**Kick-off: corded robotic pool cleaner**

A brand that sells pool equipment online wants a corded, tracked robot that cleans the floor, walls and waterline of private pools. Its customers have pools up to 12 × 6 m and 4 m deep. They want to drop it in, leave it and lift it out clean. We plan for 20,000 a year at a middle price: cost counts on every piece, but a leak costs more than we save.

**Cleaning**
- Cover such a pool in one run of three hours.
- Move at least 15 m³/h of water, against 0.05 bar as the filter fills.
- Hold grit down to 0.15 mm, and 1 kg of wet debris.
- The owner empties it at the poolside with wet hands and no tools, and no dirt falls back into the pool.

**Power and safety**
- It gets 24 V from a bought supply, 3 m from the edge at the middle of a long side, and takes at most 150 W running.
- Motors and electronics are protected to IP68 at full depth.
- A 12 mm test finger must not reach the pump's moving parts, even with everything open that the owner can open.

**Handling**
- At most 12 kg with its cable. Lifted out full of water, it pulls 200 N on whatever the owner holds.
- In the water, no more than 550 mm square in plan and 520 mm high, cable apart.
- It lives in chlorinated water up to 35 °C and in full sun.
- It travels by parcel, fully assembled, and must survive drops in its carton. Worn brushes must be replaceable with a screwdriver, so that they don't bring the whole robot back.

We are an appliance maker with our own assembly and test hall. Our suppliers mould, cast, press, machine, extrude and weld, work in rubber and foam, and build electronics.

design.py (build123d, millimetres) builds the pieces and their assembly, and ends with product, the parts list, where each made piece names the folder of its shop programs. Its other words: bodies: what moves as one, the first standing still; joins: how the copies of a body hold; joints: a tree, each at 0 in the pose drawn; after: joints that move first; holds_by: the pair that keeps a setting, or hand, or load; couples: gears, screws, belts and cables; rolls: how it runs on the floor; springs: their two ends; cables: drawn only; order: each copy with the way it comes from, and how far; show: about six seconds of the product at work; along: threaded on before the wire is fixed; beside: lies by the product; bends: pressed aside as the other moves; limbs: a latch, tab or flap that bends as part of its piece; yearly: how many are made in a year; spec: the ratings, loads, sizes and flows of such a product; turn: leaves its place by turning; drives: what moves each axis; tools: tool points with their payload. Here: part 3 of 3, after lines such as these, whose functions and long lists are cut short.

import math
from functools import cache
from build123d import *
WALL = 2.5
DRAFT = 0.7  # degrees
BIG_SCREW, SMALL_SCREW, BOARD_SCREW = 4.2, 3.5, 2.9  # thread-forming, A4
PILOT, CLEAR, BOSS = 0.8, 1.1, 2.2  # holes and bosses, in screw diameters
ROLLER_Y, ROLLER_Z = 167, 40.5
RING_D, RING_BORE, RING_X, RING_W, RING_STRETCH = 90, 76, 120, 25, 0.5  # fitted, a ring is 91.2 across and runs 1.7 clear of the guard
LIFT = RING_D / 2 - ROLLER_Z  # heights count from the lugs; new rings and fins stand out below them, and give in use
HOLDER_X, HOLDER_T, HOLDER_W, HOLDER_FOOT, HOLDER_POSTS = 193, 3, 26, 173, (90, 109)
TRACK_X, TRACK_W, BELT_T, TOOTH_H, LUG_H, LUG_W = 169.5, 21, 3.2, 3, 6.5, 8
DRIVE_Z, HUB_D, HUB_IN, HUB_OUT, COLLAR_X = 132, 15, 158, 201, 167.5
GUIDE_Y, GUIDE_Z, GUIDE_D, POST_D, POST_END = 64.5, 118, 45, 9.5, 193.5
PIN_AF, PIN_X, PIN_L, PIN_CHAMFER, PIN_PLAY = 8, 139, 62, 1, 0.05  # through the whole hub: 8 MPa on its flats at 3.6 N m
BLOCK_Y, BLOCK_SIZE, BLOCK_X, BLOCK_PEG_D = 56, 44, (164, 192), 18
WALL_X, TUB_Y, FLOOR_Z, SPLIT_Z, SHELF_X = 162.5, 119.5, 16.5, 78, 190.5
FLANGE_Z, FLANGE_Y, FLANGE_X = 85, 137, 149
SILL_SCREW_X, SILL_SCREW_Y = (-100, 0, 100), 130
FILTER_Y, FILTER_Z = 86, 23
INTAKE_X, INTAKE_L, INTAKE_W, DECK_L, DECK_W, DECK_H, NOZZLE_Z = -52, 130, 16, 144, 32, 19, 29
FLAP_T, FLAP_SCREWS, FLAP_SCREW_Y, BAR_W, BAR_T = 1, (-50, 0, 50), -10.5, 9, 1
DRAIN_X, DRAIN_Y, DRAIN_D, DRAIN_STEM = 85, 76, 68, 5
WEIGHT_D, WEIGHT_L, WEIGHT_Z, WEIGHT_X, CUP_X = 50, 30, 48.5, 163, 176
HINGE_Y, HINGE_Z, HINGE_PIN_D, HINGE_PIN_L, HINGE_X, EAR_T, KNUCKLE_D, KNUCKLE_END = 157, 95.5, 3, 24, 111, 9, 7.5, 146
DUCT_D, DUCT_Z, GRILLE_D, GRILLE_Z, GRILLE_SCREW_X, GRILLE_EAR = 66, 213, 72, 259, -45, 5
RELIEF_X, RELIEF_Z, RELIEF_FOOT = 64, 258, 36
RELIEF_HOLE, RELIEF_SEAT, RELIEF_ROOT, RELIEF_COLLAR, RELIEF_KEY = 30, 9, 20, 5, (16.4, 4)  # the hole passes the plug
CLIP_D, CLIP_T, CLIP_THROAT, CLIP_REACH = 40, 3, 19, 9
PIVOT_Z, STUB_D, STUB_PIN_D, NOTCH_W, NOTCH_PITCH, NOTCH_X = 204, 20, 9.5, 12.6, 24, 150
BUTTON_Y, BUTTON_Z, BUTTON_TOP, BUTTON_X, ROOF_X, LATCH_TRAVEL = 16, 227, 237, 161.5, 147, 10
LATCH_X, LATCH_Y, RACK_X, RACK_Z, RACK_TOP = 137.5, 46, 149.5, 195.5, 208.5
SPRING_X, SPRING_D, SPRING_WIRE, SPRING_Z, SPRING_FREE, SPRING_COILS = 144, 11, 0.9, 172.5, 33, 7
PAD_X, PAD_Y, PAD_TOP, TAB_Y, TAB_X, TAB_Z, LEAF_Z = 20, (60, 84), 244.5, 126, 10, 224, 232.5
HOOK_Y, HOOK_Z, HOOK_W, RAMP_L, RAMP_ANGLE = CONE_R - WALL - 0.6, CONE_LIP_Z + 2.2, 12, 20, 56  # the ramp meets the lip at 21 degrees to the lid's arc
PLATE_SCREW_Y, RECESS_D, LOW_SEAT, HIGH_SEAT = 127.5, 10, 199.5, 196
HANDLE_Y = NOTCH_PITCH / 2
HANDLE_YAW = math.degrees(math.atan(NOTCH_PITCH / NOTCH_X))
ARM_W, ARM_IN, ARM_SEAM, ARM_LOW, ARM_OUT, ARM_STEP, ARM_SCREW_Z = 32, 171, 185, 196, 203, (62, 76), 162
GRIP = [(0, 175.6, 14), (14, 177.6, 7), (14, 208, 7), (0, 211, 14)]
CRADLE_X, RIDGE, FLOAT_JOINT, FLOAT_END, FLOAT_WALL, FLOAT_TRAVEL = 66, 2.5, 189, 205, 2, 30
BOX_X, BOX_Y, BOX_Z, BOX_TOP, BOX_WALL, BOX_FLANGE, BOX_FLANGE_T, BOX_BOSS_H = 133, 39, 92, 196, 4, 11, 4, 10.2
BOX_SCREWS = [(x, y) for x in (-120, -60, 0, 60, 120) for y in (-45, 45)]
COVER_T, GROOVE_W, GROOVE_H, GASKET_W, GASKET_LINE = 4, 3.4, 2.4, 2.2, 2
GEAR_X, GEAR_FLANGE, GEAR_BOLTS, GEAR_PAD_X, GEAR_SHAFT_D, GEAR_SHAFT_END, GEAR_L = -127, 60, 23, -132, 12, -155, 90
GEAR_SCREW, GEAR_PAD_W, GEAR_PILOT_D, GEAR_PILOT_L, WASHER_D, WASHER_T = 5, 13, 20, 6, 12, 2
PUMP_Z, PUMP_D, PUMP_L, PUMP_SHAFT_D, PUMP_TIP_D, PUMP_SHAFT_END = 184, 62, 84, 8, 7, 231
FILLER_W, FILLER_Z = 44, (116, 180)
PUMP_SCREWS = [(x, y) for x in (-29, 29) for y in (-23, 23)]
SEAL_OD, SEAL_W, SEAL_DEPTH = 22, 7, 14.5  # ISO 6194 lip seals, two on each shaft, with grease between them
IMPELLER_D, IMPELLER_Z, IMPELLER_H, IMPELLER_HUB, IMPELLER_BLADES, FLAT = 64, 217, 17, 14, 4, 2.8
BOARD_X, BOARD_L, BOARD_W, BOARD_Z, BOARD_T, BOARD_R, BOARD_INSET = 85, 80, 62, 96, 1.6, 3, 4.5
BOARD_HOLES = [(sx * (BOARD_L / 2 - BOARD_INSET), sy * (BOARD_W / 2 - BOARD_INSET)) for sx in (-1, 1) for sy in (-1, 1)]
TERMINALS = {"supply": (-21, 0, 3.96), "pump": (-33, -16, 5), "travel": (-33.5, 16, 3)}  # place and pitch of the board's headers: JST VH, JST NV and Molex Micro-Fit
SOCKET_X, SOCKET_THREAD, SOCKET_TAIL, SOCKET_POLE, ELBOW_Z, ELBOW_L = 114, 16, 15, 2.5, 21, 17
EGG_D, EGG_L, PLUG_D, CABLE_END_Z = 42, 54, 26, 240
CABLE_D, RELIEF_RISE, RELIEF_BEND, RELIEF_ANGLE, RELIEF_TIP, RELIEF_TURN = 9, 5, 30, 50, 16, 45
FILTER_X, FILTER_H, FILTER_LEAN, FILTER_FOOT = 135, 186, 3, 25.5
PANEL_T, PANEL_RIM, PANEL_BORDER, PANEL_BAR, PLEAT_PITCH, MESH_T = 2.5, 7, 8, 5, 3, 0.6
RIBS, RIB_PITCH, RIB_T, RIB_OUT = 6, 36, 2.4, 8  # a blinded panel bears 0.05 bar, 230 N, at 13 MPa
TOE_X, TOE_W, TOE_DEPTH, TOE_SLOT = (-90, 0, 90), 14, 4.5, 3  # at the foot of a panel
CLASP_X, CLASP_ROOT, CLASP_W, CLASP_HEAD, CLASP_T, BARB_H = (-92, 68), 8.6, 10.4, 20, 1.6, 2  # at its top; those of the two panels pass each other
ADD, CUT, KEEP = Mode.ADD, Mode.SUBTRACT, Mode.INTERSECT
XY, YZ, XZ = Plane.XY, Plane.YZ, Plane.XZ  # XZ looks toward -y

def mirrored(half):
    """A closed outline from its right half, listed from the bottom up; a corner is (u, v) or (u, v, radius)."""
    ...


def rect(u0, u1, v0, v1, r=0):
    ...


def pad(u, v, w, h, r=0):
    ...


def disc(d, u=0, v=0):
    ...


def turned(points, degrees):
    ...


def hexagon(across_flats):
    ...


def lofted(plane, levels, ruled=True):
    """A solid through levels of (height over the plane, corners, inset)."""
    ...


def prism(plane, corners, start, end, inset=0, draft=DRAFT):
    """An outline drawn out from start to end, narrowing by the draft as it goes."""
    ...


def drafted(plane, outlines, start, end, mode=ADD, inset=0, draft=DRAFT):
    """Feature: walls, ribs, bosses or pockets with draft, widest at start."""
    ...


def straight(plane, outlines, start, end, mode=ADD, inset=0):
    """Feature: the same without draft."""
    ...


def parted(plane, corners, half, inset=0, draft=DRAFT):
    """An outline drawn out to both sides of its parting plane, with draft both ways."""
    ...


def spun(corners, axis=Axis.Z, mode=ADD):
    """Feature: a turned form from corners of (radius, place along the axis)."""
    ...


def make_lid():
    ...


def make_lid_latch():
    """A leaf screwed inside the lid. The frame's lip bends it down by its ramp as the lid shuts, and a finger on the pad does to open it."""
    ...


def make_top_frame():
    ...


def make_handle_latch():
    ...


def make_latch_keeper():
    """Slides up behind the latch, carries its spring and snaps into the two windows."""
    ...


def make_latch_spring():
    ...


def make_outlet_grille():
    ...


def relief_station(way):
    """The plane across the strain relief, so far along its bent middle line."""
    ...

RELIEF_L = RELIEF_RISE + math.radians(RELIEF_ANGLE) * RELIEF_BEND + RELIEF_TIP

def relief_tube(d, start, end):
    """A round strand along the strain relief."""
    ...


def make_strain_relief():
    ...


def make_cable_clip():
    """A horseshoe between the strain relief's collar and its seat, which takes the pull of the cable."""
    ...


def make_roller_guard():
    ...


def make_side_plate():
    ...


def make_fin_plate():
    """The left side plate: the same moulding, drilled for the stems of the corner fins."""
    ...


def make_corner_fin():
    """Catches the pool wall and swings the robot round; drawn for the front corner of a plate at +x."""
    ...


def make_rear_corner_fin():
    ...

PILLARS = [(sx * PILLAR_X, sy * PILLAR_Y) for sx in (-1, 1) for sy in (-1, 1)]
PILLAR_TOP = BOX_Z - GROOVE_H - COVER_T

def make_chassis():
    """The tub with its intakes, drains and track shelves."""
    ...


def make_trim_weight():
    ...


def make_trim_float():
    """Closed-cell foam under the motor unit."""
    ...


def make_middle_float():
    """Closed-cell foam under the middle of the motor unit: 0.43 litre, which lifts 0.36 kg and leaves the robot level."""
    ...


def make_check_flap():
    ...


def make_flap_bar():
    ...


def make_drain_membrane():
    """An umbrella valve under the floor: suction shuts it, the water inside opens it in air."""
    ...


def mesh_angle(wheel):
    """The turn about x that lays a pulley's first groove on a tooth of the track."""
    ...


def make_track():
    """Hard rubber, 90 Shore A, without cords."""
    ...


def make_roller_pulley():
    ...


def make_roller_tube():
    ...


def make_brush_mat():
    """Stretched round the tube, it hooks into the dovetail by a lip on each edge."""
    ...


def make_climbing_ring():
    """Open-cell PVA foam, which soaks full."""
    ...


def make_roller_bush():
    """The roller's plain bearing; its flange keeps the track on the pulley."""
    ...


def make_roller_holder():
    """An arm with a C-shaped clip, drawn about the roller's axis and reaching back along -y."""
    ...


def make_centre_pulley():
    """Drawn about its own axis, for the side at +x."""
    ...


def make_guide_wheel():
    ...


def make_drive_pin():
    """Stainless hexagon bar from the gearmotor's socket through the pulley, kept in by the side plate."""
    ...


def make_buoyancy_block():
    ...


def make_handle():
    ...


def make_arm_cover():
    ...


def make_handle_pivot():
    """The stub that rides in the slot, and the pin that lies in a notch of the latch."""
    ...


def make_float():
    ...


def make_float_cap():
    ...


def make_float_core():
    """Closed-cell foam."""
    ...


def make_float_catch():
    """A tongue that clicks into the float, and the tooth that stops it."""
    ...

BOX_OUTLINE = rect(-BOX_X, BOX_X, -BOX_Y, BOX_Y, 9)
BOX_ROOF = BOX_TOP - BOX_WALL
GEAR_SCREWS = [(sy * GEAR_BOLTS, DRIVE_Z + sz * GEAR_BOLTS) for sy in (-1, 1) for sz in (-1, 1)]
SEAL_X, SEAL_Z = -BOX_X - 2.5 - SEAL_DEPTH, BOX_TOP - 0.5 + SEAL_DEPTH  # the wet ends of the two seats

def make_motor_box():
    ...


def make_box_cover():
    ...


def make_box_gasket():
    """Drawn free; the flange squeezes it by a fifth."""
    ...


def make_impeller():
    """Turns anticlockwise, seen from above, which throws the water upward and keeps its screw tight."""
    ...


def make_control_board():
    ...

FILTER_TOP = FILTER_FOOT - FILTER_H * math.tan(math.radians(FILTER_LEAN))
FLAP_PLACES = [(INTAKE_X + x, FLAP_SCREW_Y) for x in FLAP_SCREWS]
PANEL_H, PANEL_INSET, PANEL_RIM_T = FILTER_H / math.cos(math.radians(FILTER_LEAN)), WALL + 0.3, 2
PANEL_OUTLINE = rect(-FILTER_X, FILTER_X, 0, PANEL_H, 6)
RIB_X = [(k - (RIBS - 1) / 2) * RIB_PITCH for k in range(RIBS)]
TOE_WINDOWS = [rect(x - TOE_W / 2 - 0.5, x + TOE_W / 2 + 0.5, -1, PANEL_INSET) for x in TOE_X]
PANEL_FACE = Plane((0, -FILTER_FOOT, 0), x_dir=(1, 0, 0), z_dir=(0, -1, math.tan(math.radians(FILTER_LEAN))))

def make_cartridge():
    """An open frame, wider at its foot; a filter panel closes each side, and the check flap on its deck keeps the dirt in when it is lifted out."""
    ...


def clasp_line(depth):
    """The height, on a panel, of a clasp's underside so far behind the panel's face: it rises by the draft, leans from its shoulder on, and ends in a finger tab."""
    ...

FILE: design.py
def make_panel_frame():
    """Lies on z = 0 with its rim downward. Its toes go into the cartridge's floor, and its two clasps snap over the top; lift their tabs to empty it."""
    def clasp(x, *stations):
        return lofted(XY, [(-depth, rect(x - w / 2, x + w / 2, clasp_line(depth), clasp_line(depth) + CLASP_T), 0) for depth, w in stations])
    shoulder, head = FILTER_TOP + 0.1, PANEL_H - PANEL_INSET - 1
    with BuildPart() as panel:
        straight(XY, [PANEL_OUTLINE], 0, PANEL_T, inset=0.3)
        straight(XY, [PANEL_OUTLINE], 0, PANEL_T, CUT, inset=PANEL_BORDER)
        w, h = FILTER_X - PANEL_BORDER + 2, PANEL_H / 2 - PANEL_BORDER + 2
        bars = [turned(pad(0, 0, 2 * math.hypot(u, v), PANEL_BAR), math.degrees(math.atan2(v, u))) for u, v in ((w, 0), (0, h), (w, h), (-w, h))]
        straight(XY, [[(u, v + PANEL_H / 2) for u, v, _ in bar] for bar in bars], 0, PANEL_T)
        add(prism(XY, PANEL_OUTLINE, 0, -PANEL_RIM, PANEL_INSET, 3.2) - prism(XY, PANEL_OUTLINE, 0, -PANEL_RIM, PANEL_INSET + PANEL_RIM_T, -DRAFT))
        # ribs between the pleats, rising outside to a beam along the top
        side = [(PANEL_INSET + 1, MESH_T - PANEL_RIM), (head, MESH_T - PANEL_RIM), (head, PANEL_T + RIB_OUT), (PANEL_INSET + 1, PANEL_T - 0.1)]
        add([parted(XY, pad(x, PANEL_H / 2, RIB_T, PANEL_H), PANEL_T + RIB_OUT, draft=1) & prism(YZ, side, -FILTER_X, FILTER_X, draft=0) for x in RIB_X])
        beam = mirrored([(FILTER_X - 5, 0), (FILTER_X - 5, PANEL_T), (RIB_X[-1] + 10, PANEL_T + RIB_OUT)])
        add(prism(XY, pad(0, head, 2 * FILTER_X, RIB_T), 0, PANEL_T + RIB_OUT, draft=1) & prism(XZ, beam, 0, -PANEL_H, draft=0))
        # toes
        near, far = 0.2 + TOE_SLOT / 2 - TOE_DEPTH, 0.4 - TOE_SLOT / 2 - TOE_DEPTH
        toe = [(PANEL_INSET + 1, 0), (PANEL_INSET, 0), (PANEL_INSET - 0.06, near), (1, near), (0.5, near - 0.5), (0.6, far + 0.5), (1.1, far), (PANEL_INSET + 1, far)]
        for x in TOE_X:
            straight(YZ, [toe], x - TOE_W / 2, x + TOE_W / 2)
        drafted(XY, TOE_WINDOWS, 0, PANEL_T, CUT, draft=-1)
        # clasps
        for x in CLASP_X:
            straight(XY, [rect(x - CLASP_ROOT / 2, x + CLASP_ROOT / 2, PANEL_H - 1, clasp_line(0) + CLASP_T)], 0, PANEL_T)
            add(clasp(x, (0, CLASP_ROOT), (shoulder, CLASP_W)))
            add(clasp(x, (shoulder, CLASP_HEAD), (FILTER_TOP + 4, CLASP_HEAD + 0.1), (FILTER_TOP + 11, CLASP_HEAD + 0.3)))
    return panel.part


# ---------------------------------------------------------------- bought parts, to their catalogue sizes
def make_filter_mesh():
    """Fills the rim of its frame, so that the ends of the pleats are shut; a wider pleat lies round each rib."""
    edge, wide = PANEL_INSET + PANEL_RIM_T, RIB_T / 2 + 1.2
    half, depth = FILTER_X - edge, PANEL_RIM - MESH_T
    zigzag = []
    for start, end in zip([-half, *[x + wide for x in RIB_X]], [*[x - wide for x in RIB_X], half]):
        folds = 2 * round((end - start) / PLEAT_PITCH)
        zigzag += [(start + (end - start) * k / folds, (1 - depth) * (k % 2)) for k in range(folds + 1)]
        zigzag += [(end + wide + s * RIB_T / 2, -depth) for s in (-1, 1) if end < half]
    with BuildPart() as mesh:
        straight(XZ, [zigzag + [(x, z - MESH_T) for x, z in reversed(zigzag)]], -edge, edge - PANEL_H)
        straight(XY, [PANEL_OUTLINE], 1, -PANEL_RIM - 1, KEEP, inset=edge + 0.01)
    return mesh.part


def pan_screw(d, length, head_d, head_h, point):
    with BuildPart() as screw:
        spun([(0, -length), (0.1 * d if point > d / 2 else 0.38 * d, -length), (d / 2, point - length), (d / 2, 0), (head_d / 2, 0), (head_d / 2, 0.56 * head_h), (0.33 * head_d, head_h), (0, head_h)])
        straight(XY, [pad(0, 0, d, 0.2 * d), pad(0, 0, 0.2 * d, d)], 0.4 * head_h, head_h, CUT)
    return screw.part


def make_tapping_screw(d, length):
    return pan_screw(d, length, 1.9 * d, 0.83 * d, 0.8 * d)


def make_machine_screw(d, length):
    """ISO 7045."""
    return pan_screw(d, length, *{4: (8, 3.1), 5: (9.5, 3.7)}[d], 0.12 * d)


def make_sleeve(d, bore, length):
    with BuildPart() as sleeve:
        with BuildSketch():
            Circle(d / 2)
            if bore:
                Circle(bore / 2, mode=CUT)
        extrude(amount=length)
    return sleeve.part


def make_shaft_seal(d):
    r, h, w = d / 2, (SEAL_OD - d) / 2, SEAL_W
    ring = [(0.93, 0), (1, 0.1), (1, 0.9), (0.93, 1), (0.76, 1), (0.72, 0.95), (0.72, 0.28)]
    lip = [(0.3, 0.28), (0.25, 0.42), (0.3, 0.56), (0.3, 0.76), (0.36, 0.8), (0.36, 0.88), (0.3, 0.95), (0.23, 0.95), (0, 0.72), (0.205, 0.28), (0.22, 0)]
    with BuildPart() as seal:
        spun([(r + a * h, b * w) for a, b in ring] + [(r + a * w, b * w) for a, b in lip])
    return seal.part


def make_gearmotor():
    """Flange, gear housing and motor can, about the output's axis."""
    with BuildPart() as motor:
        straight(YZ, [pad(0, 0, GEAR_FLANGE, GEAR_FLANGE, 6)], GEAR_X, GEAR_X + 8)
        steps = [(0, 8), (27, 8), (27, 32), (28.5, 32), (28.5, 80), (27, 80), (27, GEAR_L - 4, 3), (9, GEAR_L - 4), (9, GEAR_L), (0, GEAR_L)]
        spun([(p[0], GEAR_X + p[1], *p[2:]) for p in steps], Axis.X)
        r, face = GEAR_PILOT_D / 2 - 0.05, GEAR_X - GEAR_PILOT_L
        spun([(0, GEAR_X), (r, GEAR_X), (r, face + 0.7), (r - 0.7, face), (0, face)], Axis.X)  # in the bore behind the seals
        straight(YZ, [disc(GEAR_SHAFT_D + 0.1)], face, GEAR_X + 20, CUT)
        straight(YZ, [disc(GEAR_SCREW, y, z - DRIVE_Z) for y, z in GEAR_SCREWS], GEAR_X, GEAR_X + 8, CUT)
    return motor.part


def make_gearmotor_shaft():
    r = GEAR_SHAFT_D / 2
    with BuildPart() as shaft:
        spun([(0, GEAR_SHAFT_END), (r - 0.7, GEAR_SHAFT_END), (r, GEAR_SHAFT_END + 2), (r, GEAR_X + 19.9), (0, GEAR_X + 19.9)], Axis.X)
        straight(YZ, [hexagon(PIN_AF + 0.3)], GEAR_SHAFT_END, -PIN_X + 0.5, CUT)  # the pin can lean by a degree
    return shaft.part


def make_pump_motor():
    low, r = PUMP_Z - PUMP_L, PUMP_D / 2
    with BuildPart() as motor:
        spun([(0, low - 3), (9, low - 3), (9, low), (r, low, 2), (r, PUMP_Z), (11.9, PUMP_Z), (11.9, PUMP_Z + 5), (0, PUMP_Z + 5)])
        straight(XY, [pad(0, 0, 69, 57, 5)], PUMP_Z - 3, PUMP_Z)
        straight(XY, [turned(rect(s * 12, s * 34, -5, 5, 1), 90) for s in (-1, 1)], low - 3, low + 7)  # brush holders
        straight(XY, [disc(CLEAR * BIG_SCREW, *p) for p in PUMP_SCREWS], PUMP_Z - 3, PUMP_Z, CUT)
        straight(XY, [disc(PUMP_SHAFT_D + 0.1)], low + 4, PUMP_Z + 5, CUT)
    return motor.part


def make_pump_shaft():
    """Stepped down by a cone, so that the flat passes the seals without touching their lips."""
    r, tip, low = PUMP_SHAFT_D / 2, PUMP_TIP_D / 2, PUMP_Z - PUMP_L + 4.1
    with BuildPart() as shaft:
        spun([(0, low), (r, low), (r, SEAL_Z + 3), (tip, SEAL_Z + 6), (tip, PUMP_SHAFT_END - 1), (tip - 0.5, PUMP_SHAFT_END), (2, PUMP_SHAFT_END), (2, PUMP_SHAFT_END - 10), (0, PUMP_SHAFT_END - 10)])
        straight(XY, [rect(FLAT, r, -r, r)], IMPELLER_Z - 0.2, PUMP_SHAFT_END, CUT)
    return shaft.part


def make_gap_filler():
    """Cures in place, and leads the pump motor's heat into a long wall of the box: with both, 0.65 W/K to the water, so 25 W warm the can by 38 K."""
    with BuildPart() as filler:
        drafted(XY, [BOX_OUTLINE], BOX_Z, BOX_ROOF, inset=BOX_WALL)
        straight(XY, [rect(-FILLER_W / 2, FILLER_W / 2, 0, BOX_Y)], *FILLER_Z, KEEP)
        straight(XY, [disc(PUMP_D)], *FILLER_Z, CUT)
    return filler.part


def make_cable_socket():
    """M16 x 1.5, with an O-ring under its flange and two solder pins."""
    r = SOCKET_THREAD / 2
    with BuildPart() as socket:
        spun([(0, -11), (r - 0.7, -11), (r, -10.3), (r, 0), (11, 0), (11, 4, 1), (7, 4), (7, 11.4), (6.4, 12), (0, 12)])
        straight(XY, [disc(2.4, 0, y) for y in (-SOCKET_POLE, SOCKET_POLE)], -SOCKET_TAIL, -11)
    return socket.part


def make_socket_nut():
    with BuildPart() as nut:
        straight(XY, [hexagon(20)], -5, 0)
        straight(XY, [disc(SOCKET_THREAD)], -5, 0, CUT)
    return nut.part


def make_cable_plug():
    """Angled, with its locking ring; about the socket's flange."""
    with BuildPart() as plug:
        spun([(7.05, 4), (10, 4), (10, 13, 1), (8, 13), (8, ELBOW_Z + 8, 4), (0, ELBOW_Z + 8), (0, 12), (7.05, 12)])
        drafted(XZ, [disc(14, 0, ELBOW_Z)], 0, -ELBOW_L, draft=2)
    return plug.part


def make_cable_end():
    """The length of the floating cable that the strain relief is moulded on."""
    with BuildPart() as end:
        add(relief_tube(CABLE_D, CABLE_END_Z - RELIEF_Z, RELIEF_L + 0.5))
    return end.part

def make_desiccant_bag():
    with BuildPart() as bag:
        Box(60, 40, 8, align=(Align.CENTER, Align.CENTER, Align.MIN))
        fillet(bag.edges(), 3)
    return bag.part


def make_swivel_body():
    with BuildPart() as body:
        spun([(0, -24), (6, -24), (7.5, -4), (12, 0, 2), (16, 2, 1), (16, 12, 1), (15, 13), (15, 66, 3), (8.1, 66), (8.1, 40), (0, 40)], Axis.X)
    return body.part


def make_swivel_rotor():
    with BuildPart() as rotor:
        spun([(0, 40.1), (8, 40.1), (8, 66.2), (12, 66.2), (11, 84, 3), (7.5, 86), (6, 108), (0, 108)], Axis.X)
    return rotor.part


def make_supply_plug():
    with BuildPart() as plug:
        spun([(0, 0), (6, 0), (8, 22), (11, 24, 1), (11, 42), (PLUG_D / 2, 42, 1), (PLUG_D / 2, 58, 1), (10, 58), (10, 50), (0, 50)], Axis.X)
        straight(YZ, [disc(2.4, y) for y in (-4, 4)], 50, 57)
    return plug.part


def make_cable_float():
    with BuildPart() as egg:
        with BuildSketch(XY):
            Ellipse(EGG_L / 2, EGG_D / 2)
            with Locations((0, CABLE_D / 2 - 0.2)):
                Rectangle(EGG_L, EGG_D, align=(Align.CENTER, Align.MIN), mode=KEEP)
        revolve(axis=Axis.X)
    return egg.part


# ---------------------------------------------------------------- places
def facing(at, way):
    """The place of a screw or pin whose head looks that way."""
    return Plane(at, z_dir=way).location


UP, DOWN, RIGHT, LEFT, BACK, FORE = (0, 0, 1), (0, 0, -1), (1, 0, 0), (-1, 0, 0), (0, 1, 0), (0, -1, 0)
BODY = Pos(0, 0, LIFT)
TURN = [Location(), Rot(0, 0, 180)]
TWICE = [BODY * turn for turn in TURN]  # front and rear, or right and left
FLIP = [Location(), Rot(0, 180, 0)]  # the right and the left end of a shaft
ROLLERS = [BODY * Pos(0, -ROLLER_Y, ROLLER_Z) * Rot(mesh_angle(4), 0, 0), BODY * Pos(0, ROLLER_Y, ROLLER_Z) * Rot(mesh_angle(0), 0, 0)]
CENTRE = BODY * Pos(0, 0, DRIVE_Z) * Rot(mesh_angle(2), 0, 0)
HANDLE = BODY * Pos(0, HANDLE_Y, PIVOT_Z) * Rot(0, 0, HANDLE_YAW)
HOLDERS = [side * Pos(0, s * ROLLER_Y, ROLLER_Z) * Rot(90 - 90 * s, 0, 0) for side in TWICE for s in (-1, 1)]
FILTERS = [end * Pos(0, -FILTER_Y, FILTER_Z) for end in TWICE]
PANELS = [place * side * PANEL_FACE.location for place in FILTERS for side in TURN]
FLAPS = [place * Pos(INTAKE_X, 0, DECK_H) for place in FILTERS]
RELIEF = BODY * Pos(RELIEF_X, 0, RELIEF_Z) * Rot(0, 0, RELIEF_TURN)
SWIVEL, EGG, PLUG = Pos(30, 290, 16) * Rot(0, 0, 180), Pos(-130, 290, EGG_D / 2), Pos(-150, 345, PLUG_D / 2)

if __name__ == "__main__":
    lid, lid_latch, guard, track = make_lid(), make_lid_latch(), make_roller_guard(), make_track()
    tube, mat, ring, pulley, bush, holder = make_roller_tube(), make_brush_mat(), make_climbing_ring(), make_roller_pulley(), make_roller_bush(), make_roller_holder()
    centre_pulley, guide_wheel, block = make_centre_pulley(), make_guide_wheel(), make_buoyancy_block()
    arm_cover, pivot, latch, keeper, spring = make_arm_cover(), make_handle_pivot(), make_handle_latch(), make_latch_keeper(), make_latch_spring()
    float_shell, cap, core, catch = make_float(), make_float_cap(), make_float_core(), make_float_catch()
    cartridge, panel, mesh, flap, bar, membrane = make_cartridge(), make_panel_frame(), make_filter_mesh(), make_check_flap(), make_flap_bar(), make_drain_membrane()
    big_screw, small_screw, board_screw = make_tapping_screw(BIG_SCREW, 16), make_tapping_screw(SMALL_SCREW, 13), make_tapping_screw(BOARD_SCREW, 9.5)
    pump_screw, pillar_screw, cover_screw, gear_screw = make_tapping_screw(BIG_SCREW, 12), make_tapping_screw(BIG_SCREW, 19), make_tapping_screw(SMALL_SCREW, 16), make_machine_screw(GEAR_SCREW, 14)
    hinge_pin, bonded_seal = make_sleeve(HINGE_PIN_D, 0, HINGE_PIN_L), make_sleeve(WASHER_D, GEAR_SCREW + 0.3, WASHER_T)
    drive_seal, pump_seal, filler = make_shaft_seal(GEAR_SHAFT_D), make_shaft_seal(PUMP_SHAFT_D), make_gap_filler()
    assembly = Compound(children=[
        BODY * make_chassis(),  # Chassis-1
        BODY * make_top_frame(),  # Top frame-1
        *[end * lid for end in TWICE],  # Lid
        *[end * lid_latch for end in TWICE],  # Lid latch
        *[end * facing((s * (HINGE_X + HINGE_PIN_L), -HINGE_Y, HINGE_Z), (-s, 0, 0)) * hinge_pin for end in TWICE for s in (1, -1)],  # Hinge pin
        *[end * guard for end in TWICE],  # Roller guard
        BODY * Pos(0, 0, GRILLE_Z) * make_outlet_grille(),  # Outlet grille-1
        RELIEF * make_strain_relief(),  # Strain relief-1
        RELIEF * make_cable_end(),  # Cable end-1
        BODY * Pos(RELIEF_X, 0, RELIEF_Z - RELIEF_SEAT - CLIP_T) * make_cable_clip(),  # Cable clip-1
        BODY * make_side_plate(),  # Side plate-1
        TWICE[1] * make_fin_plate(),  # Fin plate-1
        TWICE[1] * make_corner_fin(),  # Corner fin A-1
        TWICE[1] * make_rear_corner_fin(),  # Corner fin B-1
        *[BODY * Pos(x, 0, 0) * track for x in (TRACK_X, -TRACK_X - TRACK_W)],  # Track
        *[place * tube for place in ROLLERS],  # Roller tube
        *[place * mat for place in ROLLERS],  # Brush mat
        *[place * end * Pos(RING_X, 0, 0) * ring for place in ROLLERS for end in FLIP],  # Climbing ring
        *[place * end * pulley for place in ROLLERS for end in FLIP],  # Roller pulley
        *[place * end * bush for place in ROLLERS for end in FLIP],  # Roller bush
        *[place * holder for place in HOLDERS],  # Roller holder
        *[CENTRE * end * centre_pulley for end in FLIP],  # Centre pulley
        *[side * Pos(0, y, GUIDE_Z) * guide_wheel for side in TWICE for y in (-GUIDE_Y, GUIDE_Y)],  # Guide wheel
        CENTRE * YZ.offset(-PIN_X - PIN_L).location * make_drive_pin(),  # Drive pin-1
        *[side * Pos(0, y, FLOOR_Z + WALL + BLOCK_SIZE / 2) * block for side in TWICE for y in (-BLOCK_Y, BLOCK_Y)],  # Buoyancy block
        BODY * Pos(WEIGHT_X, 0, WEIGHT_Z) * make_trim_weight(),  # Trim weight-1
        BODY * make_trim_float(),  # Trim float-1
        BODY * make_middle_float(),  # Middle float-1
        HANDLE * make_handle(),  # Handle-1
        *[HANDLE * side * arm_cover for side in TURN],  # Arm cover
        *[HANDLE * side * pivot for side in TURN],  # Handle pivot
        *[HANDLE * side * float_shell for side in TURN],  # Float
        *[HANDLE * side * cap for side in TURN],  # Float cap
        *[HANDLE * side * core for side in TURN],  # Float core
        *[HANDLE * side * catch for side in TURN],  # Float catch
        *[side * latch for side in TWICE],  # Handle latch
        *[side * keeper for side in TWICE],  # Latch keeper
        *[side * Pos(SPRING_X, 0, SPRING_Z) * spring for side in TWICE],  # Latch spring
        *[place * cartridge for place in FILTERS],  # Cartridge
        *[place * panel for place in PANELS],  # Panel frame
        *[place * mesh for place in PANELS],  # Filter mesh
        *[place * flap for place in FLAPS],  # Check flap
        *[place * Pos(0, FLAP_SCREW_Y, FLAP_T) * bar for place in FLAPS],  # Flap bar
        *[end * Pos(DRAIN_X, -DRAIN_Y, FLOOR_Z) * membrane for end in TWICE],  # Drain membrane
        BODY * make_motor_box(),  # Motor box-1
        BODY * make_box_cover(),  # Box cover-1
        BODY * Pos(0, 0, BOX_Z - GROOVE_H) * make_box_gasket(),  # Box gasket-1
        BODY * Pos(0, 0, DRIVE_Z) * make_gearmotor(),  # Gearmotor-1
        CENTRE * make_gearmotor_shaft(),  # Gearmotor shaft-1
        BODY * make_pump_motor(),  # Pump motor-1
        BODY * make_pump_shaft(),  # Pump shaft-1
        BODY * Pos(0, 0, IMPELLER_Z) * make_impeller(),  # Impeller-1
        *[BODY * facing((SEAL_X + SEAL_DEPTH - k * SEAL_W, 0, DRIVE_Z), LEFT) * drive_seal for k in range(2)],  # Drive seal
        *[BODY * Pos(0, 0, SEAL_Z - SEAL_DEPTH + k * SEAL_W) * pump_seal for k in range(2)],  # Pump seal
        *[side * filler for side in TWICE],  # Gap filler
        BODY * Pos(BOARD_X, 0, BOARD_Z) * make_control_board(),  # Control board-1
        BODY * Pos(SOCKET_X, 0, BOX_TOP) * make_cable_socket(),  # Cable socket-1
        BODY * Pos(SOCKET_X, 0, BOX_ROOF) * make_socket_nut(),  # Socket nut-1
        BODY * Pos(SOCKET_X, 0, BOX_TOP) * make_cable_plug(),  # Cable plug-1
        BODY * Pos(-80, 0, PILLAR_TOP + COVER_T) * make_desiccant_bag(),  # Desiccant bag-1
        SWIVEL * make_swivel_body(),  # Swivel body-1
        SWIVEL * make_swivel_rotor(),  # Swivel rotor-1
        EGG * make_cable_float(),  # Cable float-1
        PLUG * make_supply_plug(),  # Supply plug-1
        *[side * facing(at, RIGHT) * big_screw for side in TWICE for s in (-1, 1) for at in ((HIGH_SEAT, s * GUIDE_Y, GUIDE_Z), (LOW_SEAT, s * PLATE_SCREW_Y, ROLLER_Z))],  # Plate screw
        *[HANDLE * side * facing((ARM_SEAM + WALL, 0, z), RIGHT) * big_screw for side in TURN for z in (0, ARM_SCREW_Z)],  # Arm screw
        *[BODY * facing((*p, PILLAR_TOP - WALL), DOWN) * pillar_screw for p in PILLARS],  # Pillar screw
        *[BODY * facing((*p, PUMP_Z - 3), DOWN) * pump_screw for p in PUMP_SCREWS],  # Pump screw
        *[end * facing((x, -SILL_SCREW_Y, FLANGE_Z - WALL), DOWN) * small_screw for end in TWICE for x in SILL_SCREW_X],  # Sill screw
        *[place * facing((HOLDER_FOOT + WALL, y - ROLLER_Y, 0), RIGHT) * small_screw for place in HOLDERS for y in HOLDER_POSTS],  # Holder screw
        *[BODY * facing((*p, PILLAR_TOP), DOWN) * cover_screw for p in BOX_SCREWS],  # Cover screw
        *[end * facing((x, WALL - TAB_Y, TAB_Z), BACK) * small_screw for end in TWICE for x in (-TAB_X, TAB_X)],  # Latch screw
        BODY * Pos(GRILLE_SCREW_X, 0, GRILLE_Z - 1) * small_screw,  # Grille screw-1
        *[BODY * Pos(BOARD_X + u, v, BOARD_Z + BOARD_T) * board_screw for u, v in BOARD_HOLES],  # Board screw
        *[place * Pos(*p, DECK_H + FLAP_T + BAR_T) * board_screw for place in FILTERS for p in FLAP_PLACES],  # Flap screw
        *[BODY * facing((GEAR_PAD_X, *p), LEFT) * bonded_seal for p in GEAR_SCREWS],  # Bonded seal
        *[BODY * facing((GEAR_PAD_X - WASHER_T, *p), LEFT) * gear_screw for p in GEAR_SCREWS],  # Gearmotor screw
        BODY * Pos(0, 0, IMPELLER_Z + IMPELLER_H) * make_machine_screw(4, 10),  # Impeller screw-1
    ])


# ---------------------------------------------------------------- product
BLUE, WHITE, GREY, DARK, CREAM, BLACK = (f"{colour} plastic" for colour in ("#4a55d2", "#e6e6e8", "#a2a5a5", "#74797b", "#ebe8dc", "#1c1c1e"))
CABLE_BLUE = "#2f7fc4 plastic"
ACETAL, WATER_SEAL = "acetal (POM)", "type A, nbr, for water to 0.5 bar, stainless spring, packed with silicone grease"
GEARMOTOR = "brushed DC motor with 60:1 gearhead, 60 mm, 21.5 V 37 W, 55 rpm, 3.6 N m, class F with thermal cut-out"
PUMP = "brushed pump motor 62 mm, 21.5 V 90 W, 2800 rpm, 0.22 N m, class F with thermal cut-out"
CONNECTOR, SLIP_RING = "submersible 2-pole connector, 10 A, IP68: bulkhead socket M16 x 1.5 and keyed, angled plug for 9 mm cable", "cable swivel with two slip rings, 36 V 10 A, IP68"
LID_OPEN, HANDLE_FOLD, HANDLE_SHIFT, CARTRIDGE_LIFT, LATCH_BEND = 38, (-100.4, 89.2), (-26, 2), 85, 6
DRIVE_RPM, PUMP_RPM = 55, 2800


def made(name, material, finish, **more):
    return {name: {"folder": name.lower().replace(" ", "_"), "material": material, "finish": finish, **more}}


def bought(name, what, material, finish, grams, **more):
    return {name: {"bought": what, "material": material, "finish": finish, "grams": grams, **more}}


def screws(size, *names):
    return {name: {"bought": size, "material": "stainless steel 316", "finish": "stainless steel"} for name in names}


def thread(male, d, pitch, start, end):
    return {"male": male, "d": d, "pitch": pitch, "from": start, "to": end}


def copies(name, first, last=None):
    return [f"{name}-{k}" for k in range(first, (last or first) + 1)]


def put(names, way=None, travel=40, **more):
    return {"put": [names] if isinstance(names, str) else names, **({"from": way, "travel": travel} if way else {}), **more}


def point(place, *at):
    return tuple((place * Pos(*at)).position)


def spot(*at):
    return point(BODY, *at)


def heading(place, *way):
    return tuple((place * Pos(*way)).position - place.position)


def hinge(name, at, axis=RIGHT, on="body", **more):
    return {"name": name, "type": "hinge", "on": on, "moves": name, "at": at, "axis": axis, **more}


def slide(name, at, axis, travel, on="body", **more):
    return {"name": name, "type": "slide", "on": on, "moves": name, "at": at, "axis": axis, "range": [0, travel], **more}


def lead(d, finish, *points):
    return {"d": d, "finish": finish, "through": [["body", spot(*at), way] for at, way in points]}


ENDS, SIDES = list(zip((1, 2), ("front", "rear"), TWICE)), list(zip((1, 2), ("right", "left"), TURN))
GUIDES = [(f"guide wheel {k + 1}", f"Guide wheel-{k + 1}", point(TWICE[k // 2], 180, (-GUIDE_Y, GUIDE_Y)[k % 2], GUIDE_Z), k // 2 + 1) for k in range(4)]
RELIEF_WAY = [BODY.inverse() * RELIEF * relief_station(way).location for way in (RELIEF_RISE, RELIEF_L - RELIEF_TIP, RELIEF_L)]


def terminal(name, pole):
    u, v, pitch = TERMINALS[name]
    return BOARD_X + u, v + pitch / 2 * pole, BOARD_Z + BOARD_T


def motor_unit_steps():
    return [
        put("Motor box-1"), *[put(f"{name} seal-{k}", way, 20) for name, way in (("Drive", LEFT), ("Pump", UP)) for k in (1, 2)], put("Cable socket-1", UP, 20), put("Socket nut-1", DOWN, 110),
        put(["Gearmotor-1", "Gearmotor shaft-1"], path=[(30, 0, 0), (0, 0, -90)]), put(copies("Bonded seal", 1, 4), LEFT, 15), put(copies("Gearmotor screw", 1, 4), LEFT, 25),
        put(["Pump motor-1", "Pump shaft-1"], DOWN, 145), put(copies("Pump screw", 1, 4), DOWN, 110), put(copies("Gap filler", 1, 2), in_place="poured"),
        {"group": "cover", "steps": [put("Box cover-1"), put("Box gasket-1", UP, 15), put("Control board-1", UP, 15), put(copies("Board screw", 1, 4), UP, 20), put("Desiccant bag-1", UP, 15)]},
        put("@cover", DOWN, 40), put(copies("Cover screw", 1, len(BOX_SCREWS)), DOWN, 20), put("Impeller-1", UP, 25), put("Impeller screw-1", UP, 20)]


def top_steps():
    steps = [put("Handle-1")]
    for k, name, side in SIDES:
        out = heading(HANDLE * side, *RIGHT)
        steps += [{"group": f"{name} float", "steps": [put(f"Float-{k}"), put(f"Float core-{k}", out, 120), put(f"Float cap-{k}", out, 15), put(f"Float catch-{k}", DOWN, 15)]},
                  put(f"@{name} float", out, 130)]
    steps += [put("Top frame-1", DOWN, 100)]
    for k, name, side in SIDES:
        out = heading(HANDLE * side, *RIGHT)
        steps += [put(f"Handle pivot-{k}", heading(HANDLE * side, *LEFT), 60), put(f"Arm cover-{k}", out, 30), put(copies("Arm screw", 2 * k - 1, 2 * k), out, 35),
                  put(f"Handle latch-{k}", heading(side, *LEFT), 45), put(f"Latch spring-{k}", DOWN, 130), put(f"Latch keeper-{k}", DOWN, 140)]
    return steps


def cable_steps():
    """The finished cable goes in from above, plug first; its loop is long enough to mate the plug by hand."""
    return [put("Cable plug-1", path=[(0, 0, 10), (RELIEF_X - SOCKET_X, -4.4, 0), (0, 0, 70)]),
            {"group": "lead", "steps": [put("Cable end-1"), put("Strain relief-1", UP, 70)]}, put("@lead", UP, 40),
            put("Cable clip-1", path=[(0, -21, 0), (0, 0, -16), (0, -170, 0)])]


def roller_steps(k):
    right, left = 2 * k - 1, 2 * k
    return [put(f"Roller tube-{k}"), put(f"Brush mat-{k}", in_place="wound"),
            put(copies("Climbing ring", right, left), in_place="opened"),  # stretched over the end fins while wet
            put(f"Roller pulley-{right}", RIGHT, 30), put(f"Roller pulley-{left}", LEFT, 30), put(f"Roller bush-{right}", RIGHT, 15), put(f"Roller bush-{left}", LEFT, 15)]


def swing_in(n):
    """A filter panel stands in its slots, and is swung up until its clasps catch."""
    place = PANELS[n - 1]
    return put(f"@panel {n}", turn={"at": point(place, 0, 0, 0), "axis": heading(place, *RIGHT), "angle": 10}, path=[heading(place, 0, 4, 0.7), heading(place, 0, 0, 30)])


def order():
    steps = [put("Chassis-1"), put(copies("Drain membrane", 1, 2), DOWN, 15), put(["Trim float-1", "Middle float-1"], UP, 70),
             {"group": "motor unit", "steps": motor_unit_steps()}, put("@motor unit", UP, 40), put(copies("Pillar screw", 1, 4), DOWN, 95), put(copies("Roller guard", 1, 2), UP, 20),
             {"group": "top", "steps": top_steps()}, put("@top", UP, 170), put(copies("Sill screw", 1, 6), DOWN, 30), put("Outlet grille-1", UP, 15), put("Grille screw-1", UP, 20),
             *cable_steps(), put("Drive pin-1", LEFT, 40), put("Trim weight-1", RIGHT, 40)]
    for k, _, side in SIDES:
        out = heading(side, *RIGHT)
        steps += [put([f"Centre pulley-{k}", *copies("Guide wheel", 2 * k - 1, 2 * k), *copies("Buoyancy block", 2 * k - 1, 2 * k), *copies("Roller holder", 2 * k - 1, 2 * k)], out, 50),
                  put(copies("Holder screw", 4 * k - 3, 4 * k), out, 45)]
    for k, name, end in ENDS:
        steps += [{"group": f"{name} roller", "steps": roller_steps(k)}, put(f"@{name} roller", heading(end, *FORE), 80)]
    steps += [put(copies("Track", 1, 2), in_place="wound"),  # endless, and stretched on over the holders
              put("Side plate-1", RIGHT, 50), put(copies("Plate screw", 1, 4), RIGHT, 35),
              {"group": "finned plate", "steps": [put("Fin plate-1"), put(["Corner fin A-1", "Corner fin B-1"], LEFT, 20)]}, put("@finned plate", LEFT, 50), put(copies("Plate screw", 5, 8), LEFT, 35)]
    for k, name, end in ENDS:
        panels = []
        for n in (2 * k - 1, 2 * k):
            panels += [{"group": f"panel {n}", "steps": [put(f"Panel frame-{n}"), put(f"Filter mesh-{n}", heading(PANELS[n - 1], *DOWN), 15)]}]
        back = heading(end, *BACK)
        valve = [put(names, path=[(0, 0, 12), heading(end, 0, -60, 0)]) for names in (f"Check flap-{k}", f"Flap bar-{k}", copies("Flap screw", 3 * k - 2, 3 * k))]
        steps += [*panels, {"group": f"{name} filter", "steps": [put(f"Cartridge-{k}"), *valve, *[swing_in(n) for n in (2 * k - 1, 2 * k)]]},
                  put(f"@{name} filter", path=[(0, 0, CARTRIDGE_LIFT), heading(end, 0, -120, 0)]),
                  {"group": f"{name} lid", "steps": [put(f"Lid-{k}"), put(f"Lid latch-{k}", path=[(0, 0, -14), heading(end, 0, 100, 0)]), put(copies("Latch screw", 2 * k - 1, 2 * k), back, 100)]},
                  put(f"@{name} lid", path=[heading(end, 0, -10, 0), heading(end, 0, -10, 18), (0, 0, 12), heading(end, 0, -120, 0)]), put(f"Hinge pin-{2 * k - 1}", heading(end, *RIGHT), 50), put(f"Hinge pin-{2 * k}", heading(end, *LEFT), 50)]
    return steps + [put(["Swivel body-1", "Swivel rotor-1"], UP, 40), put(["Cable float-1", "Supply plug-1"], UP, 50)]  # these come on the cable


product = {
    "name": "Robotic pool cleaner",
    "yearly": 20000,
    "pieces": {
        **made("Chassis", "ABS", CREAM), **made("Top frame", "ASA", BLUE), **made("Lid", "ASA", WHITE), **made("Lid latch", ACETAL, DARK),
        **made("Roller guard", "ASA", GREY), **made("Outlet grille", "ASA", BLUE), **made("Strain relief", "TPE", BLACK), **made("Cable clip", ACETAL, BLACK), **made("Side plate", "ASA", BLUE),
        **made("Fin plate", "ASA", BLUE), **made("Corner fin A", "TPE", BLACK), **made("Corner fin B", "TPE", BLACK), **made("Track", "rubber EPDM", GREY), **made("Roller tube", "PVC", WHITE),
        **made("Brush mat", "TPE", GREY),
        **made("Climbing ring", "foam", "#f2f2ee plastic"), **made("Roller pulley", ACETAL, CREAM), **made("Roller bush", "HDPE", WHITE), **made("Roller holder", ACETAL, CREAM),
        **made("Centre pulley", ACETAL, CREAM), **made("Guide wheel", ACETAL, CREAM), **made("Drive pin", "stainless steel 316", "stainless steel"), **made("Buoyancy block", "foam", WHITE),
        **made("Trim weight", "stainless steel 316", "stainless steel"), **made("Trim float", "foam", WHITE), **made("Middle float", "foam", WHITE),
        **made("Handle", "ASA", BLUE), **made("Arm cover", "ASA", BLUE), **made("Handle pivot", ACETAL, BLUE), **made("Float", "ASA", BLUE), **made("Float cap", "ASA", BLUE),
        **made("Float core", "foam", WHITE), **made("Float catch", ACETAL, DARK, flexible=True), **made("Handle latch", ACETAL, DARK), **made("Latch keeper", "PP", DARK),
        **made("Latch spring", "stainless steel 316", "stainless steel"), **made("Cartridge", "PP", WHITE), **made("Panel frame", "PP", WHITE),
        **made("Check flap", "rubber EPDM", "black rubber"), **made("Flap bar", "stainless steel 316", "stainless steel"), **made("Drain membrane", "rubber EPDM", "black rubber"),
        **made("Motor box", "PBT-GF30", BLACK), **made("Box cover", "PBT-GF30", BLACK), **made("Box gasket", "rubber NBR", "black rubber"),
        **made("Impeller", "PA6-GF30", BLACK), **made("Control board", "FR4", "green"), **made("Cable float", "foam", BLUE),
        **bought("Cable end", "floating pool cable 2 x 1.5 mm2, 9 mm, foamed sheath", "TPE", CABLE_BLUE, 3.5),
        **bought("Filter mesh", "pleated polypropylene filter mesh, 100 micron", "PP", WHITE, 22),
        **bought("Gearmotor", GEARMOTOR, "steel", "zinc steel", 1250, threads=[thread(False, GEAR_SCREW, 0.8, (GEAR_X, y, z - DRIVE_Z), (GEAR_X + 8, y, z - DRIVE_Z)) for y, z in GEAR_SCREWS]),
        **bought("Gearmotor shaft", GEARMOTOR, "stainless steel 316", "stainless steel", 35),
        **bought("Pump motor", PUMP, "steel", "blackened steel", 1250),
        **bought("Pump shaft", PUMP, "stainless steel 316", "stainless steel", 49, threads=[thread(False, 4, 0.7, (0, 0, PUMP_SHAFT_END), (0, 0, PUMP_SHAFT_END - 10))]),
        **bought("Drive seal", f"rotary shaft seal 12 x 22 x 7, {WATER_SEAL}", "rubber", "black rubber", 4),
        **bought("Pump seal", f"rotary shaft seal 8 x 22 x 7, {WATER_SEAL}", "rubber", "black rubber", 5),
        **bought("Bonded seal", "sealing washer 5.3 x 12 x 2, A4 with bonded EPDM face", "stainless steel 316", "stainless steel", 0.8),
        **bought("Gap filler", "thermally conductive two-part silicone potting resin, non-slump, 2 W/mK", "silicone resin", "#8f9aa6 plastic", 40),
        **bought("Cable socket", CONNECTOR, "PA6", BLACK, 8, threads=[thread(True, SOCKET_THREAD, 1.5, (0, 0, 0), (0, 0, -11))]),
        **bought("Socket nut", CONNECTOR, "PA6", BLACK, 1, threads=[thread(False, SOCKET_THREAD, 1.5, (0, 0, 0), (0, 0, -5))]),
        **bought("Cable plug", CONNECTOR, "PA6", BLACK, 12),
        **bought("Desiccant bag", "self-adhesive silica gel desiccant bag 15 g", "paper", "#c9a66b paint", 15),
        **bought("Swivel body", SLIP_RING, ACETAL, WHITE, 70), **bought("Swivel rotor", SLIP_RING, ACETAL, WHITE, 30),
        **bought("Supply plug", "2-pin plug for the 24 V poolside power supply, 10 A", "PA6", BLACK, 25),
        **bought("Hinge pin", f"half-length taper grooved pin {HINGE_PIN_D} x {HINGE_PIN_L}, ISO 8745, A4", "stainless steel 316", "stainless steel", 1.3),
        **screws("TAPPING 4.2x16", "Plate screw", "Arm screw"), **screws("TAPPING 4.2x19", "Pillar screw"), **screws("TAPPING 4.2x12", "Pump screw"), **screws("TAPPING 3.5x16", "Cover screw"),
        **screws("TAPPING 3.5x13", "Sill screw", "Holder screw", "Latch screw", "Grille screw"), **screws("TAPPING 2.9x9.5", "Board screw", "Flap screw"),
        **screws("ISO7045 M5x14", "Gearmotor screw"), **screws("ISO7045 M4x10", "Impeller screw")},  # both with a locking patch
    "bodies": {
        "body": ["Chassis-1"],
        "drive": ["Gearmotor shaft-1", "Drive pin-1", "Centre pulley-2"],
        "idle pulley": ["Centre pulley-1"],
        **{name: [copy] for name, copy, _, _ in GUIDES},
        **{f"{name} roller": [f"Roller tube-{k}", f"Brush mat-{k}", *copies("Climbing ring", 2 * k - 1, 2 * k), *copies("Roller pulley", 2 * k - 1, 2 * k)] for k, name, _ in ENDS},
        "impeller": ["Pump shaft-1", "Impeller-1", "Impeller screw-1"],
        "handle": ["Handle-1", *copies("Arm cover", 1, 2), *copies("Handle pivot", 1, 2), *copies("Float catch", 1, 2), *copies("Arm screw", 1, 4)],
        **{f"{name} float": [f"Float-{k}", f"Float cap-{k}", f"Float core-{k}"] for k, name, _ in SIDES},
        **{f"{name} latch": [f"Handle latch-{k}"] for k, name, _ in SIDES},
        **{f"{name} lid": [f"Lid-{k}", f"Lid latch-{k}", *copies("Latch screw", 2 * k - 1, 2 * k)] for k, name, _ in ENDS},
        **{f"{name} filter": [f"Cartridge-{k}", *copies("Panel frame", 2 * k - 1, 2 * k), *copies("Filter mesh", 2 * k - 1, 2 * k),
                              f"Check flap-{k}", f"Flap bar-{k}", *copies("Flap screw", 3 * k - 2, 3 * k)] for k, name, _ in ENDS},
        "swivel": ["Swivel rotor-1"]},
    "joins": [
        *[[f"Hinge pin-{k}", "Top frame-1", "press"] for k in range(1, 5)], *[[f"Buoyancy block-{k}", "Chassis-1", "press"] for k in range(1, 5)],
        *[[f"Roller bush-{k}", f"Roller holder-{n}", "snap"] for k, n in ((1, 1), (2, 4), (3, 2), (4, 3))],
        *[[f"Roller pulley-{k}", f"Roller tube-{(k + 1) // 2}", "snap"] for k in range(1, 5)], *[[f"Climbing ring-{k}", f"Brush mat-{(k + 1) // 2}", "press"] for k in range(1, 5)],
        *[[f"Panel frame-{k}", f"Cartridge-{(k + 1) // 2}", "snap"] for k in range(1, 5)], *[[f"Filter mesh-{k}", f"Panel frame-{k}", "weld"] for k in range(1, 5)],
        *[join for k in (1, 2) for join in ([f"Brush mat-{k}", f"Roller tube-{k}", "press"], [f"Float cap-{k}", f"Float-{k}", "weld"], [f"Latch keeper-{k}", "Top frame-1", "snap"], [f"Drain membrane-{k}", "Chassis-1", "snap"])],
        ["Corner fin A-1", "Fin plate-1", "snap"], ["Corner fin B-1", "Fin plate-1", "snap"], ["Strain relief-1", "Top frame-1", "press"], ["Cable clip-1", "Strain relief-1", "snap"], ["Strain relief-1", "Cable end-1", "overmould"],
        *[[f"{name} seal-{k}", "Motor box-1", "press"] for name in ("Drive", "Pump") for k in (1, 2)], ["Desiccant bag-1", "Box cover-1", "glue"],
        *[[f"Gap filler-{k}", "Motor box-1", "glue"] for k in (1, 2)]],
    "joints": [
        hinge("drive", spot(-180, 0, DRIVE_Z)), hinge("idle pulley", spot(180, 0, DRIVE_Z)), *[hinge(name, at) for name, _, at, _ in GUIDES],
        *[hinge(f"{name} roller", point(end, 0, -ROLLER_Y, ROLLER_Z)) for _, name, end in ENDS],
        hinge("impeller", spot(0, 0, IMPELLER_Z), UP),
        # It turns with the latches up, and each end is set by itself in one of four notches (end to end, the arms spring by 1 mm); here both ends move together
        {"name": "handle", "type": "turn-slide", "on": "body", "moves": "handle", "at": point(HANDLE, 0, 0, 0), "axis": BACK, "about": heading(HANDLE, *RIGHT),
         "range": {"turn": HANDLE_FOLD, "slide": HANDLE_SHIFT}, "after": {f"{name} latch": LATCH_TRAVEL for _, name, _ in SIDES}, "holds_by": "load"},  # its floats hold it up in the water; in air it lies down on a lid
        *[slide(f"{name} float", point(HANDLE * side, 130, 0, 225), heading(HANDLE * side, *RIGHT), FLOAT_TRAVEL, "handle", holds_by=[f"Float catch-{k}", f"Float-{k}"]) for k, name, side in SIDES],
        *[slide(f"{name} latch", point(BODY * side, SPRING_X, 0, PIVOT_Z), DOWN, LATCH_TRAVEL) for _, name, side in SIDES],
        *[hinge(f"{name} lid", point(end, 0, -HINGE_Y, HINGE_Z), heading(end, *RIGHT), range=[0, LID_OPEN], after={f"{name} lid latch": LATCH_BEND}, holds_by=[f"Lid latch-{k}", "Top frame-1"]) for k, name, end in ENDS],
        *[slide(f"{name} filter", point(end, 0, -FILTER_Y, FILTER_Z), UP, CARTRIDGE_LIFT, comes_out=True, holds_by="hand", after={f"{name} lid latch": LATCH_BEND, f"{name} lid": LID_OPEN}) for _, name, end in ENDS],
        hinge("swivel", point(SWIVEL, 50, 0, 0))],
    "limbs": [
        *[{"name": f"{name} lid latch", "of": f"Lid latch-{k}", "box": [(-25, 8 - TAB_Y, HOOK_Z - RAMP_L), (25, -40, 250)], "at": point(end, 0, 8 - TAB_Y, LEAF_Z + 1), "axis": heading(end, *LEFT), "range": [0, LATCH_BEND]} for k, name, end in ENDS],
        *[{"name": f"{name} flap", "of": f"Check flap-{k}", "box": [(-75, -4, -1), (75, 20, 3)], "at": point(FLAPS[k - 1], 0, -4, FLAP_T), "axis": heading(end, *RIGHT), "range": [0, 60]} for k, name, end in ENDS]],
    "bends": [[f"Float catch-{k}", f"Float-{k}"] for k in (1, 2)],
    "couples": [
        {"follows": "front roller", "drive": "drive", "between": ["Roller pulley-2", "Centre pulley-2"], "belt": "Track-2"},
        {"follows": "rear roller", "drive": "drive", "between": ["Roller pulley-4", "Centre pulley-2"], "belt": "Track-2"},
        {"follows": "idle pulley", "drive": "front roller", "between": ["Centre pulley-1", "Roller pulley-1"], "belt": "Track-1"},
        *[{"follows": name, "drive": f"{end} roller", "between": [copy, f"Roller pulley-{n}"], "belt": f"Track-{k}", "crossed": True}
          for (name, copy, _, k), (end, n) in zip(GUIDES, (("front", 1), ("rear", 3), ("rear", 4), ("front", 2)))]],
    "rolls": {"along": FORE, "wheels": [[f"{name} roller", *copies("Climbing ring", 2 * k - 1, 2 * k)] for k, name, _ in ENDS], "driven_by": "front roller"},
    "springs": [{"copy": f"Latch spring-{k}", "from": ["body", point(BODY * side, SPRING_X, 0, SPRING_Z)], "to": [f"{name} latch", point(BODY * side, SPRING_X, 0, RACK_Z)]} for k, name, side in SIDES],
    "drives": [{"joint": "drive", "by": ["Gearmotor-1", "Gearmotor shaft-1"], "rated": 3.6, "peak": 7.2, "speed": 6 * DRIVE_RPM},
               {"joint": "impeller", "by": ["Pump motor-1", "Pump shaft-1"], "rated": 0.22, "peak": 0.31, "speed": 6 * PUMP_RPM}],
    "tools": [{"on": "Chassis-1", "at": (0, 0, 60), "payload_kg": 1}],  # the debris in the filters

    # Rails: 21.5 V at the robot, 5.9 A running and 9.3 A with both motors at their peaks, through the floating cable, swivel and bulkhead connector (10 A each) to J1 and a 10 A fuse.
    # The poolside supply (180 VA, left out; its switch is the stop) gives 24 V, of which the cable's 0.43 ohm take 2.5: 7.5 A for good, and 10 A for the seconds of a start or a stall.
    # 3.3 V, 50 mA, from the regulator on the board, for the controller, the thermistor and the gyroscope.
    # Pump motor: 4.2 A, 5.8 A peak, through a 6.3 A fuse, switched by Q1 over the shunt R1 and its amplifier U5, red and black leads from J2.
    # Gearmotor: 1.7 A, 3.5 A peak, reversed and limited by the bridge U3 over the shunt R10, leads from J3. The controller reads both shunts; each motor has its own thermal cut-out.
    # There is no brake, encoder or fan. The firmware, which stops both motors on a stall, on heat, out of the water and after 2.5 hours, is left out
    "cables": [
        lead(CABLE_D, CABLE_BLUE, ((SOCKET_X, ELBOW_L, BOX_TOP + ELBOW_Z), BACK), ((87, 46, 212), LEFT), ((62, 22, 214), (0.1, -1, 0.25)), ((RELIEF_X, 0, CABLE_END_Z), UP),
             *[(point(at, 0, 0, 0), heading(at, *UP)) for at in RELIEF_WAY],
             ((96, 62, 304), (0.1, 1, -0.5)), ((95, 200, 175), (0, 0.55, -1)), ((92, 272, 42), (-0.3, 0.5, -0.9)), (point(SWIVEL, -24, 0, -LIFT), LEFT)),
        {"d": CABLE_D, "finish": CABLE_BLUE, "through": [["swivel", point(SWIVEL, 108, 0, 0), LEFT], ["body", point(EGG, EGG_L / 2, 0, 0), LEFT], ["body", point(EGG, -EGG_L / 2, 0, 0), LEFT], ["body", (-195, 318, 16), BACK], ["body", point(PLUG, 0, 0, 0), RIGHT]]},  # 18 m long
        *[lead(2.4, colour, ((SOCKET_X, SOCKET_POLE * pole, BOX_TOP - SOCKET_TAIL), DOWN), (terminal("supply", pole), DOWN)) for pole, colour in ((1, "red plastic"), (-1, "black plastic"))],
        *[lead(2.2, colour, (terminal("pump", pole), UP), ((42, 26 * pole, 122), (-1, 0, -0.3)), ((5, 31 * pole, PUMP_Z - PUMP_L + 3), (-1, 0, -0.5))) for pole, colour in ((1, "red plastic"), (-1, "black plastic"))],
        *[lead(1.8, colour, (terminal("travel", pole), UP), ((30, 28, 113 + pole), (-1, 0.4, -0.1)), ((0, 33, 112 + pole), LEFT), ((GEAR_X + GEAR_L - 4, 18, 122 + pole), (-1, -0.5, 0.3))) for pole, colour in ((1, "white plastic"), (-1, "black plastic"))]],
    "order": order(),
    "show": [{"move": {"front flap": 50, "rear flap": 50, "impeller": 720}, "seconds": 0.6},
             {"move": {"drive": 400, "impeller": 2880}, "seconds": 1.6, "steady": True},
             {"move": {"drive": 0, "impeller": 5040}, "seconds": 1.6, "steady": True},
             {"move": {"front flap": 0, "rear flap": 0, "handle.turn": -60, "front lid latch": LATCH_BEND}, "seconds": 0.8},
             {"move": {"front lid": LID_OPEN}, "seconds": 0.7},
             {"move": {"front filter": CARTRIDGE_LIFT}, "seconds": 0.8}],
    "beside": ["Swivel body-1", "Swivel rotor-1", "Cable float-1", "Supply plug-1"],
    "spec": {"grams": 10200, "volts": 24, "watts": 150, "ip": 68,
             "loads": [{"on": "Handle-1", "newtons": 200, "way": UP, "at": point(HANDLE, 0, 0, GRIP[0][1])}],  # lifted out full of water
             "flows": [{"of": "pool water", "bar": 0.05, "in": spot(INTAKE_X, 4 - FILTER_Y, FLOOR_Z + 5), "out": spot(14, 5, GRILLE_Z + 1), "open": {"front flap": 60, "rear flap": 60}}]},
}
